We're putting together a flying course for schools and universities, and we need our own trainer for it: a five-inch first-person-view quadcopter with see-through guards round the propellers, so students can fly indoors and see what the blades are doing. About 200 a year. Ready to fly it has to go into a 380 x 330 x 170 mm case compartment and weigh no more than 850 g. Each rotor should pull 11 N flat out, and I want at least four minutes of gentle flying from a pack. The packs are ones we already own: four-cell, 14.8 V, 1300 mAh, 95 C, 155 g, 75 mm long, 35 wide, and 29 or 30 high, with an XT60 plug.

Students will hit things. In a nose-first crash the pack must stay put; count on it pushing forward with 65 N. A 30 N sideways bump on a guard mustn't break it or push it into the blades. Propellers get chewed up all the time, so changing one should need one tool and no taking apart of guards. The pilot's camera must aim anywhere from level to 30 degrees up. Our handsets are on 868 MHz and our goggles on 5.8 GHz, and both links have to hold for 100 m in a hall. It must also send an infrared code to the course gates and know its satellite position for the outdoor lesson. Dry weather only.

As for making it, we're a normal small drone firm: laser, lathe, mill, router, several kinds of printer, and a soldering bench. Outside we can get boards assembled, composites, castings, sheet metal, plastic and rubber mouldings, plating and anodising, plus all the usual hobby catalogues.

The designer's answer:

**Four discs and a pack in one plane**

The propellers are 127 mm across and the pack is 35 mm wide and 75 mm long. I can stand the pack on top of a small central body, with the motors in a square, or lay it inside a long body with the rotors on either side. On top, it adds 30 mm of height and is the first thing to hit in a tumble. I put it inside, between two decks.

That sets the rotor pattern. Camera, boards and pack in a row need a body about 175 mm long, held open by six 6 mm posts, the corner ones 22.5 mm off the centre line. A blade tip has to pass them: 22.5 + 3 + 63.5 = 89 mm before any gap, so the motors go 93 mm out. Fore and aft there is no body between the rotors, and 141 mm between axes leaves 14 mm between the discs. A square of 141 mm would put the tips 7 mm from the centre line, inside the pack.

The posts are stock 35 mm nylon spacers. The pack lies on 3 mm of rubber under a 1.5 mm strap, so the bay takes packs up to 30.5 mm high. The next length down, 30 mm, would leave 25.5 mm. The motor shafts end 2.8 mm below the upper deck.

**Arms and body plates**

Four separate arms lie between a 1.5 mm bottom plate and a 2 mm clamp plate. Carbon laminate is the obvious material and would save about 55 g over the arms and plates. I choose 7075-T6 aluminium: it is as stiff, it carries heat well through its thickness, it takes reamed dowel holes, and a broken arm leaves no splinters in a classroom. All six pieces are flat, so they are routed from sheet and anodised black, with no tooling.

An arm is 15 x 4 mm. Full thrust, 11 N, acts 68 mm outside the clamp plate: 11 x 68³ / (3 x 71,000 x 80) = 0.2 mm of bend, and about 0.25 mm with the lightening slot. The weakest section is at the outer bolt, where the bolt and dowel holes leave 10 mm of width: 11 x 74 x 6 / (10 x 4²) = 31 MPa, against a yield near 500.

Two M3 bolts hold each arm, but bolts in 3.2 mm holes 10.5 mm apart would let the motor swing about 3 mm either way, most of the blade gap. Two 2.5 mm dowels, 12 mm apart, cut that to about 0.3 mm. Their pattern turns with the arm, so all four arms are the same piece.

**Guards one can see through**

Separate arcs round each rotor would mean eight pieces and many loose ends. Instead one band on each side runs from a rear corner of the body, round the rear rotor, in through a waist, round the front rotor and back to the front corner. The waist hangs free for only 37 mm between two spacers; the outer arcs run over 100 mm from one spacer to the next. There are two tiers, 35 mm apart, on twelve of the same nylon spacers. The upper tier and the top plate are one sheet. The lower tier is one piece per side, turned over for the other, with three 14 mm bars from each motor mount, one to each spacer of its ring.

The material is 2 mm clear polycarbonate, which bends where acrylic would crack. Laser cutting leaves its edges amber; I accept that. Aluminium bushes carry the motor screws' load through guard and foot, because plastic would creep and let the screws go slack.

The rings are 132 mm inside. A 127 mm propeller lifts straight out through the upper one once its M5 nut is off.

**Drives, current and heat**

Each motor is a bought, balanced 2207 of 2450 rpm per volt, with the propeller clamped directly on its 5 mm shaft. The propeller needs about 0.09 N m at 27,000 rpm. The motor gives 3.9 mN m per ampere, so that takes 23 A, say 25 A with its losses, and 40 A gives 0.15 N m for speeding up. Four at full thrust draw 100 A; the pack can give 1.3 x 95 = 123 A. The XT60 is good for 60 A continuously, so the flight controller has to hold the four to 100 A for 3 s and to 60 A after that.

One four-channel speed controller in the stack would save wiring, but it puts all the heat between the decks, and one dead channel scraps the lot. I use four single ones, each lying on its arm on an insulating thermal pad, under a vented silicone sleeve in the propeller's air.

**Stack, nose and tail**

Behind the camera, on a 30.5 mm square of M3 screws, stand the power board, the flight controller on soft grommets, the video transmitter and the receiver tray. The battery leads run between the two lower plates and rise through a window.

The camera turns on shoulder screws between two clear plates. Two more screws in curved slots stop it at 0 and 35 degrees, and disc springs hold the angle. The infrared transponder spans the same plates. The lens stays more than 40 mm behind the front of the guards, so a flat wall does not reach it.

The pack slides in from the tail against a foam-faced bulkhead, which leans on the two middle posts. At 65 N each post takes 32.5 N, which bends it to 14 MPa at most, and the bulkhead sees about 23 MPa; nylon yields near 45 when moist, polycarbonate near 60.

The feet lift the arms 16 mm, which leaves the ends of the arm bolts 8 mm above the floor.

**Assembly and service**

Dowels go into the bottom plate first, then the screws from below with 4 mm spacers run down on them, so that the arms, the clamp plate and the boards drop over fixed pins and studs. Arms with their sleeves, the battery socket in its holder, and the clamp plate follow. Then come guards, motors and feet, then the boards, the nose, the posts, the bulkhead and the roof. The satellite and video leads have loops that let the roof lift 50 mm while they are plugged in. Propellers and pack go on last.

Changing an arm is slow: its dowels hold it until the clamp plate is off, and the board stack stands on that plate.

**Against the brief**

- Case: met. 338 x 293 mm over the guards, and 150 mm high with the aerial hinged upright.
- Mass, 850 g: met on paper. I allowed 650 g at the start; the pieces add up to about 745 g, partly because of the aluminium. The model's boards are bare, which leaves 105 g for the components on them and for the wires.
- Thrust, 11 N a rotor: to be tested on a stand with the guards on, because the three bars under each rotor cover about a sixth of its disc. The four give 44 N against 7.3 N of weight, but the current limit allows that for only 3 s at a time.
- Four minutes: to be tested. 1.3 Ah x 0.8 / 10 A is 6 minutes of hover.
- Pack sizes and plug: met, but with only 0.5 mm over a 30 mm pack; one that has swollen more than that will bind under the strap.
- Nose crash, 65 N: met by calculation.
- Side bump, 30 N: missed. The lower tier is stiff enough: one bar, pushed square across its end and taking it alone, bends 30 x 56³ / (3 x 2,300 x 457) = 1.7 mm, and the blades clear the spacers by 4.5 mm. A 10 mm bar would bend 4.6 mm. But at blade height the upper tier takes about two thirds of the push, and it has no bars, because the propellers lift out through it. How far its band gives at each spacer has still to be worked out, and with it a strut to the waist between the two rotors of a side, which the model doesn't have. Before release each spacer is to be pushed with 30 N at blade height. The guards fend off a slow touch from the side; above and below, the rings are open. Fingers can reach the blades there and between the tiers, so a label on the upper deck says to disarm and pull the plug before reaching for the craft, and the manual is to allow flying only with a net between craft and students. Whether every hall has one is still to be asked of the buyer.
- Propeller change: met, one nut and one spanner.
- Camera, level to 30 degrees: met, 0 to 35.
- 100 m links: to be tested. Both limbs of the 868 MHz aerial end up tied along aluminium arms; if the range falls short, they must be held clear of the metal.
- Infrared code and satellite position: both units are fitted; to be tested on the course.
- Dry use: met. The boards are open and nothing is sealed.

Three more weak spots. The pack sits at the rear, so the centre of mass lies about 10 mm behind the middle of the rotors and the rear pair carries 57% of the weight. An arm with its motor, about 50 g on 44 N/mm, rings near 150 Hz, and hover is about 27,000 x √(7.3 / 44) = 11,000 rpm, or 183 Hz, and about 170 Hz for the less loaded front pair; each start passes through the ringing, so rotor balance matters. The ringing has to be measured on a built frame before release, and the arms stiffened if it reaches hover speed. And the pack and motor rail have no fuse: pulling the plug is the only hard cut-off. That is usual on racing craft, because a fuse that opens in flight drops them. So the kit must include a current-limited adapter that goes between pack and socket for the first power-up after soldering or a crash, and a short shows before the pack can feed it. The adapter isn't in the model yet.

design.py (build123d, millimetres) builds the pieces and their assembly, and ends with product, the parts list, where each made piece names the folder of its shop programs. Its other words: bodies: what moves as one, the first standing still; joins: how the copies of a body hold; joints: a tree, each at 0 in the pose drawn; holds_by: the pair that keeps a setting, or hand, or load; stops: copies that meet at the end of a range; cables: drawn only; order: each copy with the way it comes from, and how far; show: about six seconds of the product at work; yearly: how many are made in a year; spec: the ratings, loads, sizes and flows of such a product; drives: what moves each axis; balances: it walks, flies, swims or balances. Part 1 of 2:

FILE: design.py
"""Five-inch FPV training quadcopter with two clear guard tiers. The nose points to -y."""
from math import acos, atan2, cos, degrees, pi, radians, sin, sqrt

from build123d import *


# Levels
FOOT_H = 16
ARM_T = 4
PLATE_T = 2  # clamp plate and clear guards
BOTTOM_T = 1.5
POST_H, POST_D = 35, 6
Z_BOTTOM = FOOT_H - BOTTOM_T  # underside of the bottom plate
Z_CLAMP = FOOT_H + ARM_T  # underside of the clamp plate and the lower guards
Z_DECK = Z_CLAMP + PLATE_T  # motors, posts and stack stand here
Z_TOP = Z_DECK + POST_H  # underside of the upper guard
Z_ROOF = Z_TOP + PLATE_T

# Rotor pattern
MOTOR_X, MOTOR_Y = 93, 70.5
SWEEP = 12  # of the arms, from straight across
ROTORS = {"front left": (-1, -1), "front right": (1, -1), "rear right": (1, 1), "rear left": (-1, 1)}
BLADE_AT = {"front left": 95, "front right": 1, "rear right": 109, "rear left": 46}
M3_CLEAR, M2_CLEAR = 3.2, 2.2  # drilled holes and washers
M3_FREE, M2_FREE = 3.4, 2.4  # laser-cut, moulded and printed holes
MOTOR_HOLES = 16  # the "16 x 16" mount of 22 mm racing motors: four M3 on a circle of this diameter
SHAFT_RELIEF = 7
BUSH_D, BUSH_PLAY, BUSH_GRIP = 4.5, 0.2, 0.1  # metal bushes carry the motor screws' load through guard and foot

# Arms, from the motor axis
ARM_W, ARM_L, ARM_TIP = 15, 89, 23
PAD_W, PAD_L, PAD_FLARE = 22.4, 20.4, 20
ARM_BOLTS = (73.5, 84)
ARM_PINS = ((75, 4.7), (82.5, -4.7))  # along and across; two dowels set each arm's angle
PIN_D, PIN_L, PIN_SEAT, PIN_SLIP = 2.5, 5, 2.48, 2.55  # pressed into the bottom plate, free in the arm
ARM_SLOT = ((25.5, 9), (50.5, 4.5))  # place and width at each end, under the sleeve

# Body plates
POST_X = 22.5
POST_Y = (-80, 0, 87)
BOTTOM_W, BOTTOM_FRONT, BOTTOM_REAR, LOBE_R = 52, -82, 88, 5
SHOULDERS = [(26, -69), (29, -64), (29, -49), (26, -42), (26, 28), (31, 50), (31, 65), (26, 73)]
LIGHTENING = [(-73, 32, 12), (-27, 38, 20), (-27, 22, 32), (8, 36, 28), (34, 26, 16), (75, 32, 16)]  # place, width, length
CLAMP_W, CLAMP_FRONT, CLAMP_REAR, NOSE_W, NOSE_Y = 52, -86, 80, 33, -73
CLAMP_WINDOWS = [(-75, 16, 14), (-27, 38, 20), (-21, 22, 42), (17, 22, 14), (34, 22, 14)]  # the battery leads rise through the third
STRAP_Y, STRAP_W, STRAP_T = 35, 15, 1.5
SLOT_W = 2.4  # takes a 2 mm tab, the strap or the cable tie
TIE_AT, TIE_SPAN, TIE_W, TIE_T = (0, 74.5), 8, 2.5, 1  # holds the battery leads off the plates' edges
CORNER_R = 2

# Guards
GUARD_R, BAND_W = 71, 10  # centre line and width
BAR_W = 14  # from the motor mounts to the spacers
WAIST_R = 28
SPACER_ANGLE = 47
GUARD_PAD_D = 30
TOP_W, TOP_FRONT, TOP_REAR = 51, -86, 94
VENT_W = 2
VENTS = [(-35, 27), (-41, 23), (-47, 23), (-53, 23), (-59, 27), (-63, 27), (-67, 27)]  # place, length
NOTCH_Y = -70.5
DIAMOND_Y, DIAMOND = -13.5, 14
CHEVRON_AT, CHEVRON_L, CHEVRON_ANGLE = (13, -19.5), 15, 50
SMA_AT, SMA_D, SMA_HOLE = (12, -4.5), 6.35, 6.7  # 1/4-36 UNS
SMA_FLAT, SMA_HOLE_FLAT = 2.7, 2.85  # from the axis; the flat keeps the socket from turning
GPS_LEAD_X, GPS_SLOT = -5, (3.5, 4, 11)  # place, width, length

# Motor 2207, bought balanced; heights from its mounting face
MOTOR_D = 27.9
BASE_T, RIM_H, RIM_BORE = 3.5, 5, 25
TUBE_D, TUBE_TOP = 11, 13.6
JOURNAL_D, KEEPER_D, RECESS_D, RECESS_H = 4, 6, 8, 2.2
BASE_WINDOW = (6.5, 12, 6.4)  # from radius, to radius, width
STATOR_D, STATOR_H, STATOR_Z, TEETH = 22, 7, 5.6, 12
YOKE_D, TOOTH_W, SHOE_T, SLOT_GAP = 13.4, 1.8, 0.7, 1.4
COIL_W, COIL_FROM, COIL_TO, COIL_OVER = 3.5, 7, 10, 1.4
AIR_GAP, MAGNETS, MAGNET_GAP = 0.25, 14, 1
RING_BORE, RING_Z, RING_TOP = 26, 5.4, 12.6
BELL_FLOOR, BELL_SHOULDER, BELL_TOP, BELL_CROWN_D = 15.4, 15.4, 17.8, 18
SEAT_D, SEAT_Z = 11, 19.2
BELL_WINDOWS, WINDOW_R, WINDOW_D, WINDOW_ARC = 6, 9.8, 4.6, 20
SHAFT_D, SHAFT_TOP = 5, 32.2  # M5 propeller shaft
LEAD_IN = 0.3
LEAD_PITCH, LEAD_Z, LEAD_FACE = 2, 1.7, 10.5

# Propeller 5 x 3 x 3, bought balanced
PROP_PITCH = 76
HUB_D, HUB_H, PROP_BORE = 13, 6.5, SHAFT_D
BLADE_Z, BLADE_RISE, TRAILING_EDGE, CAMBER = 3.3, 4.8, 0.25, 0.04
BLADE = [(5, -3, 3.4, 2.2), (10, -3.8, 5.9, 1.9), (18, -5.2, 8.2, 1.6), (26, -5, 9.4, 1.4), (35, -3.3, 9.7, 1.1),
         (45, -1.5, 9.2, 0.85), (53, -0.6, 7.6, 0.65), (59, -0.5, 4.6, 0.45), (63.5, -0.6, 0.9, 0.3)]  # radius, trailing edge, leading edge, thickness
HUB_POCKETS, POCKET_R, POCKET_W, POCKET_ARC, POCKET_DEPTH = 6, 4.4, 1.4, 24, 5
DRAFT = 1

# Feet
SOLE_W, SOLE_T = 19, 3
LEG_TOP, LEG_TIP = (-2, 23, 5.4), (-7.5, 10, 4.6)  # place along the arm, length, width
LEG_WINDOW = (-5.5, -9, 7, 3.6)  # place along the arm and under it, length, height

# Speed controllers and their ribbed sleeves; heights from the top of the arm
BOARD_T = 1.6
ESC_AT, ESC_L, ESC_Z = -37.5, 40, 1.5
ESC_PAD, ESC_PITCH = 17, 4.6  # wire pads
BRIDGES, SWITCH_ROOM = {"A": (10.9, 4.1), "B": (3.5, 0), "C": (10.9, -4.1)}, (6.4, 5.4)  # half bridges
RESERVOIRS, ZENER_AT, CHIP_ROOM = ((-4.6, 5.6), (-4.6, -5.6), (-9, -5.6)), (-7.45, 4.6), (2.4, 1.6)  # capacitors and diode underneath
THERMAL_PAD_W, DENT = 13.5, 1  # the pad insulates the board from the arm, and leads its heat into it
SLEEVE_L, SLEEVE_WALL, SLEEVE_TOP, SLEEVE_R, LEDGE = 32, 1.1, 6.9, 4.1, 0.6
RIBS, RIB_PITCH, RIB_L, RIB_W, RIB_TOP, RIB_R = 5, 6, 3.6, 19, 9, 5
SLEEVE_VENT, SLEEVE_GRIP = (1.6, 8), 0.4  # vents between the ribs, and how far arm and board stretch it

# Board stack, 30.5 mm pattern
STACK_Y, STACK_HOLES, STACK_W, STACK_R = -27, 30.5, 38, 3.5
SPACER_D, NUT_H, STACK_SPACER = 6, 4, 5
GROMMET_NECK, GROMMET_D, GROMMET_LIP = 4, 6.4, 1.5
Z_POWER = Z_DECK + NUT_H  # on the lock nuts that clamp the stack screws to the frame
Z_GROMMET = Z_POWER + BOARD_T + STACK_SPACER
Z_FLIGHT = Z_GROMMET + GROMMET_LIP
Z_UPPER_SPACER = Z_FLIGHT + BOARD_T + GROMMET_LIP
Z_VIDEO = Z_UPPER_SPACER + STACK_SPACER
SOCKET_L, SOCKET_H, PLUG_OUT, PLUG_GRIP = 4.2, 2.9, 1.8, 0.04  # JST SH, 1 mm pitch
EDGE = STACK_W / 2
MOUTH = EDGE - 0.8
FLIGHT_SOCKETS = {"camera": (6, -MOUTH, 0), "transponder": (-6, -MOUTH, 0), "receiver": (MOUTH, -6, 90),
                  "video": (3.5, MOUTH, 180), "satellite": (GPS_LEAD_X, MOUTH, 180)}  # mouth and turn; at 0 it faces forward
HARNESS_SOCKET = (-MOUTH, 5.2, -90)
PAD_IN, PAD_PITCH, SIDE_PADS, REAR_PADS = 16.2, 3, -5.9, 6.6  # supply pads of the power board, two for each arm
SIDE_SIGNAL, REAR_SIGNAL = (11.5, SIDE_PADS), (10.5, 11.2)  # throttle pads, 2 mm or more from any other
BATTERY_PADS = {"plus": (4.5, 8.5), "minus": (-4.5, 8.5)}  # underneath
CAP_D, CAP_L, CAP_PITCH, CAP_LEG, CAP_WIRE = 10, 16, 5, 5, 0.8
CAP_Y = STACK_Y - EDGE - 1
VIDEO_L, TRAY_L = 21, 16
EYE_X, EYE_Y, EYE_D, EYE_DROP, STALK_W = -32, -26, 6, 7, 6
STALK_ROOT, STALK_RIB = (-12, -37.5), (3, 2.4)  # where the stalk leaves the tray; width and depth of the rib under it
AERIAL_TIE_AT = -59  # along the left arms, to which both limbs are tied
RECEIVER = (17, 11, 3.5)
AERIAL_D, SHEATH_D = 1.6, 2.6

# Camera, with an M12 lens, and its side plates
CAMERA_W, CAMERA_BACK, CAMERA_FACE = 22, 4, -13  # from the pivot
CAMERA_TAP = 4.5  # brass inserts, M2
LENS_D, LENS_FROM, LENS_TO, HOLDER_D = 16, -18, -27, 14
PIVOT_Y, PIVOT_Z, LOCK_R = -75, 35, 9
DISC_D, DISC_T, DISC_H = 4.8, 0.2, 0.3  # disc springs under the screws in the slots, as fitted
PIVOT_D, PIVOT_L, PIVOT_THREAD, PIVOT_PLAY = 3, 2.2, 4, 0.2  # shoulder screws, tight on the camera and free in the plates
TILT, TILT_RANGE = 10, (0, 35)
CHEEK_FRONT, CHEEK_HEEL, CHEEK_REAR, CHEEK_KNEE = -87.5, -62, -50, 38
TAB_Y, TAB_L, TAB_PLAY = -77, 8, 0.4
CHEEK_X = (CAMERA_W + PLATE_T) / 2
TAG_Y, TAG_Z, TAG_L, TAG_TAB = -57, 50, 12, 6  # transponder

# Battery and what stands on the upper guard
BULKHEAD_W, BULKHEAD_FOOT, BULKHEAD_STEP = 49, 33, 13  # it leans on the middle posts; the rear arms' leads pass under its wings
BULKHEAD_TAB_X, BULKHEAD_TAB_L, BULKHEAD_NOTCH = 13, 5, (8, 4)  # the notch passes the GPS lead
BULKHEAD_Y = POST_Y[1] + POST_D / 2  # its front face
CUSHION = (31, 2, 27)
BATTERY = (35, 75, 29)  # the bay takes packs up to 30.5 high under the strap
BATTERY_FRONT = BULKHEAD_Y + PLATE_T + CUSHION[1]
BATTERY_Y, BATTERY_REAR = BATTERY_FRONT + BATTERY[1] / 2, BATTERY_FRONT + BATTERY[1]
BATTERY_PAD, BATTERY_PAD_Y, BATTERY_PAD_T, MAT_T, BOLT_CLEAR = (34, 63), 39.5, 2, 1, 7
Z_BATTERY = Z_DECK + BATTERY_PAD_T + MAT_T
XT60_Y, XT60_Z = 100, FOOT_H + ARM_T / 2  # the socket lies under the pack's way in and out
XT60_W, XT60_T, XT60_L, XT60_GRIP, XT60_PLUG_L, XT60_PITCH, SOLDER_CUP = 15.6, 8.2, 16, 8, 14, 7.2, 4
FLANGE_W, FLANGE_FROM, FLANGE_T, FLANGE_HOLES, FLANGE_SCREW = 28, 3, 3, 22, 2.5
HOLDER_W, HOLDER_WALL, HOLDER_RIM, HOLDER_EYE, HOLDER_ARM, HOLDER_PLAY = 42, 3, 1.5, 10.4, 6.5, 0.4
BALANCE_AT, BALANCE = (5, 124, 43), (15, 8, 5)  # JST XH, 5 poles
BAND_AT, BAND_L, BAND_T, LEAD_GAP = (10, 111, 37), 4, 0.8, 0.1  # holds the balance lead to the main leads
GPS_Y, GPS_D, GPS_H, GPS_RIM, GPS_CAN_D, TAPE_T = 60, 44, 7.5, 3, 35, 1
LABEL_AT, LABEL, LABEL_T = (12, 23), (22, 26), 0.2  # the warning, beside the GPS lead
ANTENNA_D, ANTENNA_TIP_D, ANTENNA_L, ANTENNA_LEAN, KNUCKLE_Z = 9.5, 7, 76, 22, 13
SMA_AF, SMA_NUT_T, SMA_STUD = 8, 2, 9

# Wires
PHASE_D, SUPPLY_D, PACK_LEAD_D, SIGNAL_D, CORE_D = 1.8, 2.3, 4, 1, 0.8  # 20, 18, 12, 28 and 30 AWG silicone wire
BATTERY_LEAD_D = 3.2  # 12 AWG in PTFE, between the plates
GPS_LEAD_D, COAX_D, XH_PITCH = 2.3, 1.1, 2.5

UP = (Align.CENTER, Align.CENTER, Align.MIN)
DOWN = (Align.CENTER, Align.CENTER, Align.MAX)
SIDES = (-1, 1)


def polar(centre, radius, angle):
    return centre[0] + radius * cos(radians(angle)), centre[1] + radius * sin(radians(angle))


def both_sides(points):
    return [(side * x, y) for side in SIDES for x, y in points]


def heading(rotor):
    sx, sy = ROTORS[rotor]
    return degrees(atan2(sy * sin(radians(SWEEP)), sx * cos(radians(SWEEP))))


def station(rotor, z=0.0):
    """On a motor's axis, with x outward along its arm."""
    sx, sy = ROTORS[rotor]
    return Location((sx * MOTOR_X, sy * MOTOR_Y, z), (0, 0, heading(rotor)))


REAR_AXIS, FRONT_AXIS = (MOTOR_X, MOTOR_Y), (MOTOR_X, -MOTOR_Y)
RIGHT_SPACERS = [polar(axis, GUARD_R, way * angle) for axis, way in ((REAR_AXIS, 1), (FRONT_AXIS, -1))
                 for angle in (180 - SPACER_ANGLE, SPACER_ANGLE, -SPACER_ANGLE)]
SPACERS = both_sides(RIGHT_SPACERS)
POSTS = both_sides([(POST_X, y) for y in POST_Y])
BOLTS = both_sides([(x, way * y) for way in SIDES for x, y in (polar(REAR_AXIS, -u, SWEEP) for u in ARM_BOLTS)])
STACK_CORNERS = both_sides([(STACK_HOLES / 2, way * STACK_HOLES / 2) for way in SIDES])
STACK = [(x, STACK_Y + y) for x, y in STACK_CORNERS]
MOTOR_SCREWS = [polar((0, 0), MOTOR_HOLES / 2, 45 + 90 * k) for k in range(4)]
PINS = [tuple((station(rotor) * Pos(-u, v)).position)[:2] for rotor in ROTORS for u, v in ARM_PINS]
BULKHEAD_SLOTS = both_sides([(BULKHEAD_TAB_X, BULKHEAD_Y + PLATE_T / 2)])
STRAP_SLOTS = both_sides([((BATTERY[0] + STRAP_T) / 2 + 0.2, STRAP_Y)])


ESC_LEADS = {"minus": -1, "signal": 0, "plus": 1}  # across the inner end of a speed controller


def power_pad(rotor, lead):
    """Where a speed controller's lead is soldered to the power board."""
    sx, sy = ROTORS[rotor]
    if lead == "signal":
        x, y = SIDE_SIGNAL if sy < 0 else REAR_SIGNAL
        return sx * x, y
    across = sx * ESC_LEADS[lead] * PAD_PITCH
    return (sx * PAD_IN, SIDE_PADS + across) if sy < 0 else (sx * (REAR_PADS - across), PAD_IN)


def sharp(sketch):
    """The corners of a sketch at which its outline kinks."""
    corners = []
    for corner in sketch.vertices():
        ways = [e.tangent_at(end) for e in sketch.edges() for end in (0, 1) if (e @ end - Vector(corner)).length < 1e-4]
        if len(ways) == 2 and abs(ways[0].dot(ways[1])) < 0.9995:
            corners.append(corner)
    return corners


def turned(profile):
    """A solid of revolution about z from (radius, height) points."""
    with BuildPart() as solid:
        with BuildSketch(Plane.XZ):
            Polygon(*profile, align=None)
        revolve(axis=Axis.Z)
    return solid.part


# ---------------------------------------------------------------- frame

def make_arm():
    with BuildPart() as arm:
        with BuildSketch() as plan:
            half = [(-ARM_L, ARM_W / 2), (-PAD_FLARE, ARM_W / 2), (-PAD_L / 2, PAD_W / 2), (PAD_L / 2, PAD_W / 2)]
            Polygon(*[(x, -y) for x, y in half], (ARM_TIP, 0), *half[::-1], align=None)
            fillet(plan.vertices(), 2 * CORNER_R)
            (near, wide), (far, narrow) = ARM_SLOT
            flank = degrees(acos((wide - narrow) / 2 / (far - near)))
            Polygon(polar((-near, 0), wide / 2, 180 - flank), polar((-far, 0), narrow / 2, 180 - flank),
                    polar((-far, 0), narrow / 2, 180 + flank), polar((-near, 0), wide / 2, 180 + flank), align=None, mode=Mode.SUBTRACT)
            for u, width in ARM_SLOT:
                with Locations((-u, 0)):
                    Circle(width / 2, mode=Mode.SUBTRACT)
        extrude(amount=ARM_T)
        Hole(SHAFT_RELIEF / 2)
        with Locations(*MOTOR_SCREWS, *[(-u, 0) for u in ARM_BOLTS]):
            Hole(M3_CLEAR / 2)
        with Locations(*[(-u, v) for u, v in ARM_PINS]):
            Hole(PIN_SLIP / 2)
    return arm.part


def make_bottom_plate():
    with BuildPart() as plate:
        with BuildSketch() as plan:
            half = [(BOTTOM_W / 2, BOTTOM_FRONT), *SHOULDERS, (BOTTOM_W / 2, BOTTOM_REAR)]
            Polygon(*half, *[(-x, y) for x, y in half[::-1]], align=None)
            with Locations(*both_sides([(POST_X, POST_Y[0]), (POST_X, POST_Y[2])])):
                Circle(LOBE_R)
            fillet(sharp(plan.sketch), CORNER_R)
            for y, width, length in LIGHTENING:
                with Locations((0, y)):
                    RectangleRounded(width, length, 2 * CORNER_R, mode=Mode.SUBTRACT)
            with Locations(*STRAP_SLOTS):
                SlotCenterToCenter(STRAP_W + 1, SLOT_W, rotation=90, mode=Mode.SUBTRACT)
        extrude(amount=BOTTOM_T)
        with Locations(*POSTS, *BOLTS, *STACK):
            Hole(M3_CLEAR / 2)
        with Locations(*PINS):
            Hole(PIN_SEAT / 2)
    return plate.part


def make_clamp_plate():
    with BuildPart() as plate:
        with BuildSketch() as plan:
            half = [(NOSE_W / 2, CLAMP_FRONT), (NOSE_W / 2, NOSE_Y), (CLAMP_W / 2, NOSE_Y), (CLAMP_W / 2, CLAMP_REAR)]
            Polygon(*half, *[(-x, y) for x, y in half[::-1]], align=None)
            fillet(plan.vertices(), 2 * CORNER_R)
            for y, width, length in CLAMP_WINDOWS:
                with Locations((0, y)):
                    RectangleRounded(width, length, 2 * CORNER_R, mode=Mode.SUBTRACT)
            with Locations(*BULKHEAD_SLOTS):
                SlotCenterToCenter(BULKHEAD_TAB_L - TAB_PLAY, SLOT_W, mode=Mode.SUBTRACT)
            with Locations(*STRAP_SLOTS):
                SlotCenterToCenter(STRAP_W + 1, SLOT_W, rotation=90, mode=Mode.SUBTRACT)
            with Locations(*both_sides([(CHEEK_X, TAB_Y)])):
                SlotCenterToCenter(TAB_L - TAB_PLAY, SLOT_W, rotation=90, mode=Mode.SUBTRACT)
            with Locations(TIE_AT), GridLocations(TIE_SPAN + SLOT_W, 1, 2, 1):
                SlotCenterToCenter(TIE_W, SLOT_W, rotation=90, mode=Mode.SUBTRACT)
        extrude(amount=PLATE_T)
        with Locations(*both_sides([(POST_X, POST_Y[1])]), *BOLTS, *STACK):
            Hole(M3_CLEAR / 2)
    return plate.part


def guard_band():
    """The right-hand band: from the rear post round both rotors, through the waist, to the front post."""
    waist = (MOTOR_X + sqrt((GUARD_R + WAIST_R) ** 2 - MOTOR_Y ** 2), 0)
    meet = degrees(atan2(MOTOR_Y, waist[0] - MOTOR_X))
    rear = degrees(atan2(POST_Y[2] - MOTOR_Y, POST_X - MOTOR_X))
    front = degrees(atan2(POST_Y[0] + MOTOR_Y, POST_X - MOTOR_X))
    with BuildSketch(mode=Mode.PRIVATE) as band:
        with BuildLine():
            for out in (-BAND_W / 2, BAND_W / 2):
                CenterArc(REAR_AXIS, GUARD_R + out, -meet, rear + meet)
                CenterArc(waist, WAIST_R - out, 180 - meet, 2 * meet)
                CenterArc(FRONT_AXIS, GUARD_R + out, front, meet - front)
            CenterArc(polar(REAR_AXIS, GUARD_R, rear), BAND_W / 2, rear, 180)
            CenterArc(polar(FRONT_AXIS, GUARD_R, front), BAND_W / 2, front, -180)
        make_face()
    return band.sketch


def make_lower_guard():
    """The right-hand one; turned over it is the left-hand one."""
    band = guard_band()
    with BuildPart() as guard:
        with BuildSketch() as plan:
            add(band)
            for axis, way in ((REAR_AXIS, 1), (FRONT_AXIS, -1)):
                with Locations(axis):
                    Rectangle(2 * GUARD_R, BAR_W, rotation=-way * SPACER_ANGLE)
                    Rectangle(GUARD_R, BAR_W, rotation=way * SPACER_ANGLE, align=(Align.MIN, Align.CENTER))  # to the outer corner
                    Circle(GUARD_PAD_D / 2)
            fillet(sharp(plan.sketch), CORNER_R)
        extrude(amount=PLATE_T)
        with Locations(station("rear right"), station("front right")):
            Hole(SHAFT_RELIEF / 2)
            with Locations(*MOTOR_SCREWS):
                Hole((BUSH_D + BUSH_PLAY) / 2)
        with Locations(*RIGHT_SPACERS, (POST_X, POST_Y[0]), (POST_X, POST_Y[2])):
            Hole(M3_FREE / 2)
    return guard.part


def d_section(diameter, flat):
    with BuildSketch(mode=Mode.PRIVATE) as section:
        Circle(diameter / 2)
        with Locations((flat, 0)):
            Rectangle(diameter, diameter, align=(Align.MIN, Align.CENTER), mode=Mode.SUBTRACT)
    return section.sketch


def make_upper_guard():
    """Top plate and both upper bands in one sheet."""
    band, socket_hole = guard_band(), d_section(SMA_HOLE, SMA_HOLE_FLAT)
    with BuildPart() as guard:
        with BuildSketch() as plan:
            add(band)
            mirror(about=Plane.YZ)
            with Locations((0, (TOP_FRONT + TOP_REAR) / 2)):
                Rectangle(TOP_W, TOP_REAR - TOP_FRONT)
            fillet(sharp(plan.sketch), CORNER_R)
            with Locations((0, NOTCH_Y)):
                Rectangle(CAMERA_W + 3 * TAB_PLAY, NOTCH_Y - TOP_FRONT, align=(Align.CENTER, Align.MAX), mode=Mode.SUBTRACT)
            with Locations((0, TAB_Y)):
                Rectangle(2 * CHEEK_X + SLOT_W, TAB_L + TAB_PLAY, mode=Mode.SUBTRACT)
            for y, length in VENTS:
                with Locations((0, y)):
                    SlotOverall(length, VENT_W, mode=Mode.SUBTRACT)
            with Locations((0, DIAMOND_Y)):
                RectangleRounded(DIAMOND, DIAMOND, CORNER_R, rotation=45, mode=Mode.SUBTRACT)
            for side in SIDES:
                with Locations((side * CHEVRON_AT[0], CHEVRON_AT[1])):
                    SlotOverall(CHEVRON_L, VENT_W, rotation=side * CHEVRON_ANGLE, mode=Mode.SUBTRACT)
            with Locations((GPS_LEAD_X, GPS_SLOT[0])):
                SlotOverall(GPS_SLOT[2], GPS_SLOT[1], rotation=90, mode=Mode.SUBTRACT)
            with Locations(*BULKHEAD_SLOTS):
                SlotCenterToCenter(BULKHEAD_TAB_L - TAB_PLAY, SLOT_W, mode=Mode.SUBTRACT)
            with Locations(SMA_AT):
                add(socket_hole, mode=Mode.SUBTRACT)
        extrude(amount=PLATE_T)
        with Locations(*SPACERS, *POSTS):
            Hole(M3_FREE / 2)
    return guard.part


def make_camera_plate():
    """Drawn flat: x runs along the body, y is the height above the floor."""
    with BuildPart() as cheek:
        with BuildSketch() as plan:
            Polygon((CHEEK_FRONT, Z_DECK), (CHEEK_HEEL, Z_DECK), (CHEEK_REAR, CHEEK_KNEE), (CHEEK_REAR, Z_TOP), (CHEEK_FRONT, Z_TOP), align=None)
            fillet(plan.vertices(), CORNER_R)
            with Locations((TAB_Y, (Z_CLAMP + Z_ROOF) / 2)):
                Rectangle(TAB_L, Z_ROOF - Z_CLAMP)
            with Locations((TAG_Y, TAG_Z + BOARD_T / 2)):
                Rectangle(TAG_TAB + TAB_PLAY, BOARD_T + TAB_PLAY, mode=Mode.SUBTRACT)
            with BuildLine(mode=Mode.PRIVATE):
                swing = CenterArc((PIVOT_Y, PIVOT_Z), LOCK_R, 180 - TILT_RANGE[1], TILT_RANGE[1] - TILT_RANGE[0])
            SlotArc(swing, M2_FREE, mode=Mode.SUBTRACT)
        extrude(amount=PLATE_T)
        with Locations((PIVOT_Y, PIVOT_Z)):
            Hole((PIVOT_D + PIVOT_PLAY) / 2)
    return cheek.part


def make_bulkhead():
    """The battery's front stop, drawn flat: y is the height above the deck."""
    with BuildPart() as wall:
        with BuildSketch() as plan:
            half = [(BULKHEAD_FOOT / 2, 0), (BULKHEAD_FOOT / 2, BULKHEAD_STEP), (BULKHEAD_W / 2, BULKHEAD_STEP), (BULKHEAD_W / 2, POST_H)]
            Polygon(*half, *[(-x, y) for x, y in half[::-1]], align=None)
            fillet([v for v in plan.vertices() if v.Y > 0], CORNER_R)
            with Locations(*both_sides([(BULKHEAD_TAB_X, POST_H / 2)])):
                Rectangle(BULKHEAD_TAB_L, POST_H + 2 * PLATE_T)
            with Locations((GPS_LEAD_X, POST_H)):
                RectangleRounded(BULKHEAD_NOTCH[0], 2 * BULKHEAD_NOTCH[1], CORNER_R, mode=Mode.SUBTRACT)
        extrude(amount=PLATE_T)
    return wall.part


def make_cushion():
    """Between the bulkhead and the pack."""
    with BuildPart() as cushion:
        with BuildSketch():
            RectangleRounded(CUSHION[0], CUSHION[2], CORNER_R)
        extrude(amount=CUSHION[1])
    return cushion.part


def make_socket_holder():
    """A yoke on the spacers under the rear posts; z = 0 is the top of the bottom plate."""
    back = XT60_Y + FLANGE_FROM + FLANGE_T + HOLDER_WALL
    with BuildPart() as holder:
        with BuildSketch():
            for side in SIDES:
                eye, end = Vector(side * POST_X, POST_Y[2]), Vector(side * (HOLDER_W - HOLDER_ARM) / 2, back - HOLDER_ARM / 2)
                SlotCenterPoint((eye + end) / 2, end, HOLDER_ARM)
                with Locations(eye):
                    Circle(HOLDER_EYE / 2)
                    Circle((SPACER_D + HOLDER_PLAY) / 2, mode=Mode.SUBTRACT)
        extrude(amount=ARM_T)
        with BuildSketch(Plane.XZ.offset(-back)):
            with Locations((0, XT60_Z - FOOT_H)):
                RectangleRounded(HOLDER_W, XT60_T + HOLDER_PLAY + 2 * HOLDER_RIM, 2 * CORNER_R)
                Rectangle(XT60_W + HOLDER_PLAY, XT60_T + HOLDER_PLAY, mode=Mode.SUBTRACT)
                with GridLocations(FLANGE_HOLES, 1, 2, 1):
                    Circle((FLANGE_SCREW + HOLDER_PLAY) / 2, mode=Mode.SUBTRACT)
        extrude(amount=HOLDER_WALL)
    return holder.part


def leg_window():
    """Section of the opening that lets the leg give in a landing."""
    with BuildSketch(mode=Mode.PRIVATE) as window:
        with Locations(LEG_WINDOW[:2]):
            SlotOverall(*LEG_WINDOW[2:])
    return window.sketch


def make_foot():
    """Hangs under the arm on the motor screws, with its leg between their heads; its top face is at z = 0."""
    window = leg_window()
    with BuildPart() as foot:
        for (x, length, width), z in ((LEG_TOP, 0), (LEG_TIP, -FOOT_H)):
            with BuildSketch(Plane.XY.offset(z)):
                with Locations((x, 0)):
                    SlotOverall(length, width)
        loft()
        fillet(foot.edges().group_by(Axis.Z)[0], 1.5)
        with BuildSketch():
            RectangleRounded(SOLE_W, SOLE_W, 2 * CORNER_R)
        extrude(amount=-SOLE_T)
        with BuildSketch(Plane.XZ):
            add(window)
        extrude(amount=SOLE_W / 2, both=True, mode=Mode.SUBTRACT)
        with Locations(*MOTOR_SCREWS):
            Hole((BUSH_D - BUSH_GRIP) / 2, depth=SOLE_T)
    return foot.part


def sleeve_passage():
    """Section of the room for the arm, the speed controller between two ledges, and its wires."""
    with BuildSketch(mode=Mode.PRIVATE) as room:
        with Locations((0, SLEEVE_TOP - SLEEVE_WALL)):
            RectangleRounded(ARM_W - 2 * LEDGE, SLEEVE_TOP + ARM_T - 2 * SLEEVE_WALL, SLEEVE_R - SLEEVE_WALL - LEDGE, align=(Align.CENTER, Align.MAX))
        Rectangle(ARM_W - SLEEVE_GRIP, ARM_T, align=(Align.CENTER, Align.MAX))
        with Locations((0, ESC_Z)):
            Rectangle(ARM_W - SLEEVE_GRIP, BOARD_T, align=(Align.CENTER, Align.MIN))
    return room.sketch


def make_arm_sleeve():
    """Ribbed silicone sleeve along x; z = 0 is the top of the arm."""
    passage = sleeve_passage()
    with BuildPart() as sleeve:
        with BuildSketch(Plane.YZ) as skin:
            with Locations((0, SLEEVE_TOP)):
                Rectangle(ARM_W + 2 * SLEEVE_WALL, SLEEVE_TOP + ARM_T + SLEEVE_WALL, align=(Align.CENTER, Align.MAX))
            fillet(skin.vertices().group_by(Axis.Y)[-1], SLEEVE_R)
            fillet(skin.vertices().group_by(Axis.Y)[0], SLEEVE_WALL)
        extrude(amount=SLEEVE_L / 2, both=True)
        with BuildPart(mode=Mode.PRIVATE) as rib:
            with BuildSketch(Plane.YZ) as arch:
                with Locations((0, RIB_TOP)):
                    Rectangle(RIB_W, RIB_TOP + ARM_T / 2, align=(Align.CENTER, Align.MAX))
                fillet(arch.vertices().group_by(Axis.Y)[-1], RIB_R)
                fillet(arch.vertices().group_by(Axis.Y)[0], CORNER_R)
            extrude(amount=RIB_L / 2, both=True)
            fillet(rib.faces().filter_by(Axis.X).edges(), 0.7)
        with GridLocations(RIB_PITCH, 1, RIBS, 1):
            add(rib.part)
        with BuildSketch(Plane.YZ):
            add(passage)
        extrude(amount=SLEEVE_L / 2, both=True, mode=Mode.SUBTRACT)
        with BuildSketch(Plane.XY.offset(ESC_Z + BOARD_T)):
            with GridLocations(RIB_PITCH, 1, RIBS - 1, 1):
                SlotOverall(SLEEVE_VENT[1], SLEEVE_VENT[0], rotation=90)  # let the propeller's air reach the board
        extrude(amount=RIB_TOP, mode=Mode.SUBTRACT)
    return sleeve.part


def make_receiver_tray():
    """Bridges the front stack screws and holds the aerial out to the left; drawn about the stack's centre."""
    root, tip = Vector(STALK_ROOT[0], STALK_ROOT[1] - STACK_Y), Vector(EYE_X + EYE_D / 4, EYE_Y - STACK_Y - STALK_W / 4)
    with BuildPart() as tray:
        with BuildSketch():
            with Locations((0, -EDGE)):
                RectangleRounded(STACK_W, TRAY_L, CORNER_R, align=(Align.CENTER, Align.MIN))
            SlotCenterPoint((root + tip) / 2, tip, STALK_W)
        extrude(amount=BOARD_T)
        with BuildSketch():
            SlotCenterPoint((root + tip) / 2, tip, STALK_RIB[0])
        extrude(amount=-STALK_RIB[1])
        with BuildSketch(Plane.XZ.offset(STACK_Y - EYE_Y)) as eye:
            with Locations((EYE_X, BOARD_T)):
                Rectangle(EYE_D, EYE_DROP + BOARD_T, align=(Align.CENTER, Align.MAX))
            fillet(eye.vertices().group_by(Axis.Y)[0], EYE_D / 2 - 0.2)
            with Locations((EYE_X, EYE_D / 2 - EYE_DROP)):
                Circle(SHEATH_D / 2 + 0.2, mode=Mode.SUBTRACT)
        extrude(amount=STALK_W / 2, both=True)
        with Locations(*[(x, y) for x, y in STACK_CORNERS if y < 0]):
            Hole(M3_FREE / 2)
    return tray.part


def make_battery_pad():
    with BuildPart() as pad:
        with BuildSketch():
            RectangleRounded(*BATTERY_PAD, 2 * CORNER_R)
            with Locations(*[(x, y - BATTERY_PAD_Y) for x, y in BOLTS if y > 0 and abs(x) < BATTERY[0] / 2]):
                Circle(BOLT_CLEAR / 2, mode=Mode.SUBTRACT)
        extrude(amount=BATTERY_PAD_T)
    return pad.part


def make_battery_mat():
    """Keeps the bolt heads off the cells."""
    with BuildPart() as mat:
        with BuildSketch():
            RectangleRounded(*BATTERY_PAD, 2 * CORNER_R)
        extrude(amount=MAT_T)
    return mat.part


# ---------------------------------------------------------------- motor, a bought unit

def make_motor_base():
    """With its two bearings; three air windows, and an open one toward the body for the leads."""
    bore, c = JOURNAL_D / 2 + 0.05, LEAD_IN
    inner, outer, width = BASE_WINDOW
    blank = turned([(RECESS_D / 2, 0), (MOTOR_D / 2 - c, 0), (MOTOR_D / 2, c), (MOTOR_D / 2, RIM_H - c), (MOTOR_D / 2 - c, RIM_H), (RIM_BORE / 2, RIM_H),
                    (RIM_BORE / 2, BASE_T), (TUBE_D / 2, BASE_T), (TUBE_D / 2, TUBE_TOP), (bore, TUBE_TOP), (bore, RECESS_H), (RECESS_D / 2, RECESS_H)])
    with BuildPart() as base:
        add(blank)
        with BuildSketch():
            with PolarLocations((inner + outer) / 2, 3, -90, 270):
                RectangleRounded(outer - inner, width, 1.7)
            with Locations((-inner, 0)):
                RectangleRounded(MOTOR_D / 2, width, 1, align=(Align.MAX, Align.CENTER))
        extrude(amount=BASE_T, mode=Mode.SUBTRACT)
        with Locations(*MOTOR_SCREWS):
            Hole(3 / 2)  # M3
    return base.part


def make_bell():
    bore = SHAFT_D / 2
    blank = turned([(RING_BORE / 2, RING_TOP), (MOTOR_D / 2, RING_TOP), (MOTOR_D / 2, BELL_SHOULDER), (BELL_CROWN_D / 2, BELL_TOP), (SEAT_D / 2, BELL_TOP),
                    (SEAT_D / 2, SEAT_Z), (bore, SEAT_Z), (bore, BELL_FLOOR), (STATOR_D / 2, BELL_FLOOR), (RING_BORE / 2, BELL_FLOOR - 1)])
    with BuildPart() as bell:
        add(blank)
        with BuildSketch():
            with BuildLine(mode=Mode.PRIVATE):
                arc = CenterArc((0, 0), WINDOW_R, -WINDOW_ARC / 2, WINDOW_ARC)
            with PolarLocations(0, BELL_WINDOWS):
                SlotArc(arc, WINDOW_D)
        extrude(amount=SEAT_Z, mode=Mode.SUBTRACT)
    return bell.part


def make_flux_ring():
    """With its magnets."""
    with BuildPart() as ring:
        with BuildSketch(Plane.XY.offset(RING_Z)):
            Circle(RING_BORE / 2)
            with PolarLocations(STATOR_D / 2, MAGNETS):
                Rectangle(RING_BORE - STATOR_D, MAGNET_GAP, mode=Mode.SUBTRACT)
            Circle(STATOR_D / 2 + AIR_GAP, mode=Mode.SUBTRACT)
        extrude(amount=RING_TOP - RING_Z)
        with BuildSketch(Plane.XY.offset(RING_Z)):
            Circle(MOTOR_D / 2)
            Circle(RING_BORE / 2 - 0.1, mode=Mode.SUBTRACT)
        extrude(amount=RING_TOP - RING_Z)
    return ring.part


def make_shaft():
    """With the flat-headed screw that keeps it in the bearings, and the collar that rests on them."""
    keeper, collar = RECESS_H - 0.05, TUBE_TOP + 0.05
    return turned([(0, 1), (KEEPER_D / 2, 1), (KEEPER_D / 2, keeper), (JOURNAL_D / 2, keeper), (JOURNAL_D / 2, collar), (KEEPER_D / 2, collar), (KEEPER_D / 2, BELL_FLOOR),
                   (SHAFT_D / 2, BELL_FLOOR), (SHAFT_D / 2, SHAFT_TOP - 0.5), (SHAFT_D / 2 - 0.5, SHAFT_TOP), (0, SHAFT_TOP)])


def make_stator():
    with BuildPart() as core:
        with BuildSketch(Plane.XY.offset(STATOR_Z)):
            Circle(STATOR_D / 2)
            Circle(STATOR_D / 2 - SHOE_T, mode=Mode.SUBTRACT)
            with PolarLocations(STATOR_D / 2, TEETH, 180 / TEETH):
                Rectangle(4 * SHOE_T, SLOT_GAP, mode=Mode.SUBTRACT)
            with PolarLocations(0, TEETH):
                Rectangle((STATOR_D - SHOE_T) / 2, TOOTH_W, align=(Align.MIN, Align.CENTER))
            Circle(YOKE_D / 2)
            Circle(TUBE_D / 2, mode=Mode.SUBTRACT)
        extrude(amount=STATOR_H)
    return core.part


def make_winding():
    """Twelve coils, the ring of their crossovers, and the sleeved exit of the three leads."""
    low = STATOR_Z - COIL_OVER
    with BuildPart() as winding:
        with BuildPart(mode=Mode.PRIVATE) as coil:
            with BuildSketch(Plane.YZ.offset(COIL_FROM)):
                with Locations((0, STATOR_Z + STATOR_H / 2)):
                    RectangleRounded(COIL_W, STATOR_H + 2 * COIL_OVER, COIL_OVER)
                    Rectangle(TOOTH_W, STATOR_H, mode=Mode.SUBTRACT)
            extrude(amount=COIL_TO - COIL_FROM)
        with PolarLocations(0, TEETH):
            add(coil.part)
        with BuildSketch(Plane.XY.offset(low + 0.3)):
            Circle(COIL_FROM + 1)
            Circle(COIL_FROM - 0.3, mode=Mode.SUBTRACT)
        extrude(amount=0.7)
        with Locations((-LEAD_FACE, 0, LEAD_Z - 1)):
            Box(3, 3 * LEAD_PITCH, low + 1.5 - LEAD_Z, align=(Align.MIN, Align.CENTER, Align.MIN))
    return winding.part


# ---------------------------------------------------------------- propeller, a bought unit

def aerofoil(row, hand, steps=6):
    """Points round a blade's section: from the trailing edge over the back, round the nose, and along the face."""
    radius, trail, lead, thick = row
    chord = lead - trail
    rise = min(chord * PROP_PITCH / (2 * pi * radius), BLADE_RISE, 0.55 * chord)
    points = []
    for k in range(steps, -steps - 1, -1):
        root = sin(pi / 2 * k / steps)
        aft = root ** 2  # 0 at the nose, 1 at the trailing edge
        skin = root * (1.3 * (thick - 0.6 * TRAILING_EDGE) * (1 - aft) + TRAILING_EDGE / 2)
        points.append((hand * (lead - aft * chord), BLADE_Z + rise * (0.5 - aft) + 4 * CAMBER * chord * aft * (1 - aft) + skin))
    return points


def make_propeller(hand):
    """hand 1 lifts when it turns anticlockwise, seen from above."""
    lean = HUB_H * sin(radians(DRAFT))
    hub = turned([(PROP_BORE / 2, 0), (HUB_D / 2, 0), (HUB_D / 2 - lean, HUB_H), (PROP_BORE / 2, HUB_H)])
    with BuildPart() as blade:
        for row in BLADE:
            with BuildSketch(Plane.YZ.offset(row[0])):
                with BuildLine():
                    points = aerofoil(row, hand)
                    Spline(*points)
                    Line(points[0], points[-1])
                make_face()
        loft()
    with BuildPart() as propeller:
        add(hub)
        with PolarLocations(0, 3):
            add(blade.part)
        with BuildSketch():
            with BuildLine(mode=Mode.PRIVATE):
                arc = CenterArc((0, 0), POCKET_R, -POCKET_ARC / 2, POCKET_ARC)
            with PolarLocations(0, HUB_POCKETS, 180 / HUB_POCKETS):
                SlotArc(arc, POCKET_W)
        extrude(amount=POCKET_DEPTH, taper=DRAFT, mode=Mode.SUBTRACT)
    return propeller.part


def make_propeller_ccw():
    return make_propeller(1)


def make_propeller_cw():
    return make_propeller(-1)


# ---------------------------------------------------------------- circuit boards, bare

def stack_board(hole):
    with BuildPart() as board:
        with BuildSketch():
            RectangleRounded(STACK_W, STACK_W, STACK_R)
        extrude(amount=BOARD_T)
        with Locations(*STACK_CORNERS):
            Hole(hole / 2)
    return board.part


def make_power_board():
    return stack_board(M3_CLEAR)


def make_flight_controller():
    return stack_board(GROMMET_NECK)


def make_speed_controller():
    with BuildPart() as board:
        with BuildSketch():
            RectangleRounded(ESC_L, ARM_W, 1)
        extrude(amount=BOARD_T)
    return board.part


def make_transponder():
    with BuildPart() as board:
        with BuildSketch() as plan:
            Rectangle(CAMERA_W - 2 * TAB_PLAY, TAG_L)
            Rectangle(CAMERA_W + 2 * PLATE_T, TAG_TAB)
            fillet(plan.vertices(), 0.5)
        extrude(amount=BOARD_T)
    return board.part


# ---------------------------------------------------------------- bought units

def make_camera():
    """Looks along -y from its pivot."""
    with BuildPart() as camera:
        with Locations((0, CAMERA_BACK)):
            Box(CAMERA_W, CAMERA_BACK - CAMERA_FACE, CAMERA_W, align=(Align.CENTER, Align.MAX, Align.CENTER))
        fillet(camera.edges().filter_by(Axis.Y), CORNER_R)
        chamfer(camera.faces().filter_by(Axis.Y).edges(), 0.8)
        for diameter, start, end in ((HOLDER_D, CAMERA_FACE, LENS_FROM + 2), (12, LENS_FROM + 2, LENS_FROM), (LENS_D, LENS_FROM, LENS_TO)):
            with BuildSketch(Plane.XZ.offset(-start)):
                Circle(diameter / 2)
            extrude(amount=start - end)
        chamfer(camera.faces().sort_by(Axis.Y)[0].edges(), 0.8)
        with BuildSketch(Plane.XZ.offset(-LENS_TO)):
            Circle(HOLDER_D / 2 - 2)
        extrude(amount=-1.5, mode=Mode.SUBTRACT)
        with Locations((FLIGHT_SOCKETS["camera"][0], CAMERA_BACK, 3)):
            Box(6, 3, SOCKET_H)  # its socket
        with Locations(*[(side * CAMERA_W / 2, y) for side in SIDES for y in (0, -LOCK_R)]):
            Cylinder(2 / 2, 2 * CAMERA_TAP, rotation=(0, 90, 0), mode=Mode.SUBTRACT)  # M2
    return camera.part


def make_lens_glass():
    with BuildPart() as glass:
        with BuildSketch(Plane.XZ.offset(-LENS_TO - 1.5)):
            Circle(HOLDER_D / 2 - 2)
        extrude(amount=1.3)
        fillet(glass.faces().sort_by(Axis.Y)[0].edges(), 1)
    return glass.part


def make_video_transmitter():
    """On the rear stack screws; drawn about the stack's centre."""
    with BuildPart() as unit:
        with BuildSketch():
            with Locations((0, EDGE)):
                RectangleRounded(STACK_W, VIDEO_L, STACK_R, align=(Align.CENTER, Align.MAX))
        extrude(amount=BOARD_T)
        with Locations((-4, 5, BOARD_T)):
            Box(20, 11, 2.5, align=UP)  # shield
        with Locations((FLIGHT_SOCKETS["video"][0], EDGE - SOCKET_L / 2, BOARD_T)):
            Box(6, SOCKET_L, SOCKET_H, align=UP)
        with Locations((9.5, 5, BOARD_T)):
            Box(3, 4, 3.5, align=UP)  # coaxial plug
        with Locations(*[(x, y) for x, y in STACK_CORNERS if y > 0]):
            Hole(M3_CLEAR / 2)
    return unit.part


def make_channel_display():
    with BuildPart() as digit:
        with Locations((-7, 14.5, BOARD_T)):
            Box(5, 7, 2.5, align=UP)
    return digit.part


def make_receiver():
    with BuildPart() as unit:
        Box(*RECEIVER, align=UP)
        fillet(unit.edges().filter_by(Axis.X), 1)
    return unit.part


def aerial_limb(side, points, diameter, rotor, flank, onward):
    """From the centre in the eye to the flank of an arm, and along it through the tie; onward is 1 toward the motor."""
    place = Location(EYE).inverse() * station(rotor, FOOT_H + ARM_T / 2)
    start, end = ((place * Pos(AERIAL_TIE_AT + onward * u, flank * (ARM_W + diameter) / 2)).position for u in (-2, 4))
    with BuildPart() as limb:
        with BuildLine():
            path = Spline((0, side * (STALK_W / 2 + 1), 0), *points, start, tangents=[(0, side, 0), end - start])
            Line(start, end)
        with BuildSketch(Plane(path @ 0, z_dir=path % 0)):
            Circle(diameter / 2)
        sweep()
    return limb.part


def make_aerial_centre():
    with BuildPart() as centre:
        Cylinder(SHEATH_D / 2, STALK_W + 2, rotation=(90, 0, 0))
    return centre.part


def make_aerial_wire():
    """A quarter of a wavelength long; its stiff sheath runs on to the rear arm."""
    return aerial_limb(1, [(-4.5, 13, -3.5), (-10.5, 38, -11), (-13.5, 60, -16.5), (-12.5, 72, -19.4)], SHEATH_D, "rear left", 1, -1)


def make_aerial_ground_wire():
    """Runs down to the front arm."""
    return aerial_limb(-1, [(-5.5, -9.5, -6), (-2.5, -17, -14), (0, -21.5, -18.8)], AERIAL_D, "front left", -1, 1)


def make_antenna():
    """Hinged rod on an SMA coupling nut."""
    with BuildPart() as antenna:
        Cylinder(ANTENNA_D / 2, KNUCKLE_Z - 3, align=UP)
        chamfer(antenna.edges().filter_by(GeomType.CIRCLE), 0.6)
        with Locations((0, 0, KNUCKLE_Z)):
            Sphere(ANTENNA_D / 2 + 0.2)
        with BuildPart(mode=Mode.PRIVATE) as rod:
            Cone(ANTENNA_D / 2, ANTENNA_TIP_D / 2, ANTENNA_L, align=UP)
            fillet(rod.edges().sort_by(Axis.Z)[-1], 2)
        with Locations(Location((0, 0, KNUCKLE_Z), (-ANTENNA_LEAN, 0, 0))):
            add(rod.part)
        Cylinder(SMA_D / 2, SMA_STUD - PLATE_T - SMA_NUT_T + 0.5, align=UP, mode=Mode.SUBTRACT)
    return antenna.part


def make_sma_socket():
    """Angled bulkhead socket; its shoulder is at z = 0."""
    stud = d_section(SMA_D, SMA_FLAT)
    with BuildPart() as socket:
        extrude(stud, amount=SMA_STUD, dir=(0, 0, 1))
        with BuildSketch():
            RegularPolygon(SMA_AF / 2, 6, major_radius=False)
        extrude(amount=-2)
        Box(5.5, 5.5, 7, align=DOWN)
    return socket.part


def make_sma_nut():
    with BuildPart() as nut:
        with BuildSketch():
            RegularPolygon(SMA_AF / 2, 6, major_radius=False)
            Circle(SMA_D / 2, mode=Mode.SUBTRACT)
        extrude(amount=SMA_NUT_T)
    return nut.part


def make_gps_cover():
    with BuildPart() as cover:
        with Locations((0, 0, GPS_H)):
            Cylinder(GPS_D / 2, GPS_RIM, align=DOWN)
        fillet(cover.edges().sort_by(Axis.Z)[-1], CORNER_R)
        Cylinder(GPS_CAN_D / 2, GPS_H - 1, align=UP, mode=Mode.SUBTRACT)
    return cover.part


def make_gps_module():
    """Tray, board and ceramic patch."""
    with BuildPart() as module:
        Cylinder(GPS_CAN_D / 2, GPS_H - 1, align=UP)
        with Locations((0, 0, 2)):
            Cylinder(GPS_CAN_D / 2 - 1, GPS_H, align=UP, mode=Mode.SUBTRACT)
            Box(18, 18, 4, align=UP)
    return module.part


def make_gps_tape():
    with BuildPart() as tape:
        Cylinder(GPS_CAN_D / 2 - 2, TAPE_T, align=UP)
    return tape.part


def make_warning_label():
    with BuildPart() as label:
        with BuildSketch():
            RectangleRounded(*LABEL, CORNER_R)
        extrude(amount=LABEL_T)
    return label.part


def make_battery():
    with BuildPart() as pack:
        Box(*BATTERY, align=UP)
        fillet(pack.edges(), CORNER_R)
    return pack.part


def make_strap():
    """Round the battery and both lower plates."""
    height = Z_BATTERY + BATTERY[2] - Z_BOTTOM
    with BuildPart() as strap:
        with BuildSketch(Plane.XZ):
            with Locations((0, height / 2)):
                RectangleRounded(BATTERY[0] + 2 * STRAP_T, height + 2 * STRAP_T, 0.4 + STRAP_T)
                RectangleRounded(BATTERY[0], height, 0.4, mode=Mode.SUBTRACT)
        extrude(amount=STRAP_W / 2, both=True)
    return strap.part


def xt60_section(wall=0.0):
    with BuildSketch(mode=Mode.PRIVATE) as section:
        Rectangle(XT60_W - 2 * wall, XT60_T - 2 * wall)
        chamfer(section.vertices().group_by(Axis.X)[0], 2.6 - 0.6 * wall)  # the key
    return section.sketch


def make_xt60_socket():
    """Panel type, with two brass nuts in its flange."""
    outside, inside = xt60_section(), xt60_section(0.8)
    with BuildPart() as socket:
        extrude(outside, amount=XT60_L, dir=(0, 0, 1))
        with BuildSketch(Plane.XY.offset(FLANGE_FROM)):
            SlotOverall(FLANGE_W, XT60_T)
            with GridLocations(FLANGE_HOLES, 1, 2, 1):
                Circle(FLANGE_SCREW / 2, mode=Mode.SUBTRACT)
        extrude(amount=FLANGE_T)
        extrude(Pos(0, 0, XT60_L) * inside, amount=XT60_GRIP, dir=(0, 0, -1), mode=Mode.SUBTRACT)
    return socket.part


def make_xt60_plug():
    outside, inside = xt60_section(), xt60_section(0.8 - PLUG_GRIP / 2)
    with BuildPart() as plug:
        extrude(outside, amount=XT60_PLUG_L, dir=(0, 0, 1))
        extrude(inside, amount=XT60_GRIP - 0.5, dir=(0, 0, -1))
    return plug.part


def make_balance_plug():
    with BuildPart() as plug:
        Box(*BALANCE)
        with Locations((0, BALANCE[1] / 2)):
            Box(BALANCE[0] - 2 + PLUG_GRIP, 10, BALANCE[2] - 2)
    return plug.part


def make_balance_cap():
    with BuildPart() as cap:
        with Locations((0, BALANCE[1])):
            Box(BALANCE[0] - 0.4, BALANCE[1], BALANCE[2])
        fillet(cap.edges().filter_by(Axis.Z).group_by(Axis.Y)[-1], 1.5)
        with Locations((0, BALANCE[1] / 2)):
            Box(BALANCE[0] - 2, 10, BALANCE[2] - 2, mode=Mode.SUBTRACT)
    return cap.part


def make_lead_band():
    """Stretched round both main leads, and the balance lead that lies on them."""
    width, height = 2 * PACK_LEAD_D + LEAD_GAP, PACK_LEAD_D + CORE_D + LEAD_GAP
    with BuildPart() as band:
        with BuildSketch(Plane.XZ):
            with Locations((0, (CORE_D + LEAD_GAP) / 2)):
                RectangleRounded(width + 2 * BAND_T, height + 2 * BAND_T, 1.5 + BAND_T)
                RectangleRounded(width, height, 1.5, mode=Mode.SUBTRACT)
        extrude(amount=BAND_L / 2, both=True)
    return band.part


def make_thermal_pad():
    """A flat strip of putty on a film, as pressed: the taller parts under the board and the wire joints have sunk into it."""
    with BuildPart() as pad:
        Box(ESC_L, THERMAL_PAD_W, ESC_Z, align=UP)
        with BuildSketch(Plane.XY.offset(ESC_Z)):
            with Locations(*BRIDGES.values()):
                Rectangle(*SWITCH_ROOM)
            with Locations(*RESERVOIRS):
                Rectangle(*CHIP_ROOM)
            with Locations(ZENER_AT):
                Rectangle(*CHIP_ROOM, rotation=90)
            with GridLocations(2 * ESC_PAD, 1, 2, 1):
                Rectangle(ESC_L - 2 * ESC_PAD, THERMAL_PAD_W)
        extrude(amount=-DENT, mode=Mode.SUBTRACT)
    return pad.part


def make_capacitor():
    """Lies along -y, with its legs toward +y."""
    with BuildPart() as can:
        with BuildSketch(Plane.XZ):
            Circle(CAP_D / 2)
        extrude(amount=CAP_L)
        fillet(can.edges().filter_by(GeomType.CIRCLE), 0.8)
        with BuildSketch(Plane.XZ):
            with GridLocations(CAP_PITCH, 1, 2, 1):
                Rectangle(CAP_WIRE, CAP_WIRE)
        extrude(amount=-CAP_LEG)
    return can.part


def make_capacitor_tape():
    with BuildPart() as tape:
        Box(CAP_PITCH + 1, CAP_L - 4, TAPE_T, align=UP)
    return tape.part


def tie_loop(span, height):
    """A cable tie drawn round a bundle whose top is at z = 0."""
    with BuildPart() as tie:
        with BuildSketch(Plane.XZ):
            with Locations((0, -height / 2)):
                RectangleRounded(span + 2 * TIE_T, height + 2 * TIE_T, TIE_T)
                Rectangle(span, height, mode=Mode.SUBTRACT)
        extrude(amount=TIE_W / 2, both=True)
        with Locations((0, 0, -height - TIE_T)):
            Box(4, TIE_W + 2, 3, align=DOWN)  # its ratchet head
    return tie.part

def make_cable_tie():
    """Round both battery leads and the web between two slots of the clamp plate."""
    return tie_loop(TIE_SPAN, PLATE_T + (ARM_T + BATTERY_LEAD_D) / 2 + 0.1)


def make_aerial_tie():
    return tie_loop(ARM_W + SHEATH_D, ARM_T)


def make_ground_wire_tie():
    return tie_loop(ARM_W + AERIAL_D, ARM_T)


def make_socket(poles):
    """JST SH; its mouth is at the origin and faces -y."""
    with BuildPart() as socket:
        Box(poles + 2, SOCKET_L, SOCKET_H, align=(Align.CENTER, Align.MIN, Align.MIN))
        with Locations((0, 0, SOCKET_H / 2)):
            Box(poles + 0.8, 6, SOCKET_H - 1, mode=Mode.SUBTRACT)
    return socket.part


def make_plug(poles):
    with BuildPart() as plug:
        with Locations((0, 0, SOCKET_H / 2)):
            Box(poles + 0.8 + PLUG_GRIP, 3, SOCKET_H - 1, align=(Align.CENTER, Align.MIN, Align.CENTER))
            Box(poles + 2, PLUG_OUT, SOCKET_H - 0.4, align=(Align.CENTER, Align.MAX, Align.CENTER))
    return plug.part


# ---------------------------------------------------------------- standard parts

def make_tube(bore, outside, length):
    with BuildPart() as tube:
        Cylinder(outside / 2, length, align=UP)
        Hole(bore / 2)
    return tube.part


def make_disc_spring():
    return turned([(DISC_D / 2, 0), (DISC_D / 2, DISC_T), (M2_CLEAR / 2, DISC_H), (M2_CLEAR / 2, DISC_H - DISC_T)])


def make_pin():
    with BuildPart() as pin:
        Cylinder(PIN_D / 2, PIN_L, align=UP)
        chamfer(pin.edges().filter_by(GeomType.CIRCLE), PIN_D / 10)
    return pin.part


def make_post():
    with BuildPart() as post:
        Cylinder(POST_D / 2, POST_H, align=UP)
        chamfer(post.edges().filter_by(GeomType.CIRCLE), LEAD_IN)
        Hole(3 / 2)  # M3
    return post.part


def make_grommet():
    bore, neck, lip, top = 3 / 2, GROMMET_NECK / 2, GROMMET_D / 2, 2 * GROMMET_LIP + BOARD_T
    return turned([(bore, 0), (lip, 0), (lip, GROMMET_LIP), (neck, GROMMET_LIP), (neck, top - GROMMET_LIP), (lip, top - GROMMET_LIP), (lip, top), (bore, top)])


def make_screw(d, length, head_d, head_h, key, edge):
    """A socket screw: with a large edge radius a button head, with a small one a cap head."""
    with BuildPart() as screw:
        Cylinder(head_d / 2, head_h, align=UP)
        fillet(screw.edges().sort_by(Axis.Z)[-1], edge)
        Cylinder(d / 2, length, align=DOWN)
        chamfer(screw.edges().sort_by(Axis.Z)[0], 0.12 * d)
        with BuildSketch(Plane.XY.offset(head_h)):
            RegularPolygon(key / 2, 6, major_radius=False)
        extrude(amount=-0.6 * head_h, mode=Mode.SUBTRACT)
    return screw.part


def make_button_screw(length):
    return make_screw(3, length, 5.7, 1.65, 2, 1.4)


def make_pivot_screw():
    plain = make_screw(2, PIVOT_L + PIVOT_THREAD, 4.5, 2, 1.5, 0.2)
    with BuildPart() as screw:
        add(plain)
        Cylinder(PIVOT_D / 2, PIVOT_L, align=DOWN)
    return screw.part


def make_lock_nut(d, flats, hex_h, height):
    with BuildPart() as nut:
        Cylinder(0.59 * flats, hex_h, align=UP)
        chamfer(nut.edges().filter_by(GeomType.CIRCLE), 0.08 * flats)
        with BuildSketch():
            RegularPolygon(flats / 2, 6, major_radius=False)
        extrude(amount=hex_h, mode=Mode.INTERSECT)
        Cylinder(0.47 * flats, height, align=UP)
        fillet(nut.edges().sort_by(Axis.Z)[-1], 0.08 * flats)
        Hole(d / 2)
    return nut.part


# ---------------------------------------------------------------- places

OVER = Rot(180, 0, 0)  # a screw or nut put on from below
CAMERA_PLACE = Location((0, PIVOT_Y, PIVOT_Z), (-TILT, 0, 0))
CAMERA_SCREWS = [CAMERA_PLACE * Location((side * (CHEEK_X + PLATE_T / 2), -LOCK_R, 0), (0, side * 90, 0)) for side in SIDES]
PIVOT_SCREWS = [CAMERA_PLACE * Location((side * (CAMERA_W / 2 + PIVOT_L), 0, 0), (0, side * 90, 0)) for side in SIDES]
XT60_PLACE = Location((0, XT60_Y, XT60_Z), (-90, 0, 0))
UPRIGHT = Location(Plane.XZ)
ON_EDGE = Location(Plane.YZ)
EYE = (EYE_X, EYE_Y, Z_VIDEO + EYE_D / 2 - EYE_DROP)
RECEIVER_PLACE = Location((0, STACK_Y - EDGE + TRAY_L - RECEIVER[1] / 2, Z_VIDEO + BOARD_T))
CCW, CW = ("front left", "rear right"), ("front right", "rear left")


def stack_place(x, y, turn, z):
    return Location((x, STACK_Y + y, z + BOARD_T), (0, 0, turn))


def tie_place(rotor, offset):
    return station(rotor, Z_CLAMP) * Location((AERIAL_TIE_AT, offset, 0), (0, 0, 90))


def spinning(rotor, z):
    return station(rotor, Z_DECK + z) * Rot(0, 0, BLADE_AT[rotor] - heading(rotor))


SMALL_PLUGS = {name: stack_place(*at, Z_FLIGHT) for name, at in FLIGHT_SOCKETS.items()}
TAG_SOCKET = (FLIGHT_SOCKETS["transponder"][0], 0.2)
SMALL_PLUGS["tag"] = Location((TAG_SOCKET[0], TAG_Y + TAG_SOCKET[1], TAG_Z), (0, 180, 180))  # underneath
WIDE_PLUGS = [stack_place(*HARNESS_SOCKET, z) for z in (Z_POWER, Z_FLIGHT)]

if __name__ == "__main__":
    arm, foot, sleeve, esc = make_arm(), make_foot(), make_arm_sleeve(), make_speed_controller()
    lower_guard, cheek, post = make_lower_guard(), make_camera_plate(), make_post()
    base, stator, winding, bell, ring, shaft = make_motor_base(), make_stator(), make_winding(), make_bell(), make_flux_ring(), make_shaft()
    prop_ccw, prop_cw = make_propeller_ccw(), make_propeller_cw()
    guard_screw, motor_screw, frame_bolt, stack_screw = make_button_screw(8), make_button_screw(12), make_button_screw(14), make_button_screw(35)
    camera_screw, pivot_screw, socket_screw = make_screw(2, 6, 3.8, 2, 1.5, 0.2), make_pivot_screw(), make_screw(FLANGE_SCREW, 6, 4.7, 1.4, 1.5, 1.2)
    frame_nut, prop_nut = make_lock_nut(3, 5.5, 2.4, NUT_H), make_lock_nut(5, 8, 4.7, 6.2)
    pin, thermal_pad, disc_spring, grommet = make_pin(), make_thermal_pad(), make_disc_spring(), make_grommet()
    guard_bush, foot_bush = make_tube(M3_CLEAR, BUSH_D, PLATE_T), make_tube(M3_CLEAR, BUSH_D, SOLE_T)
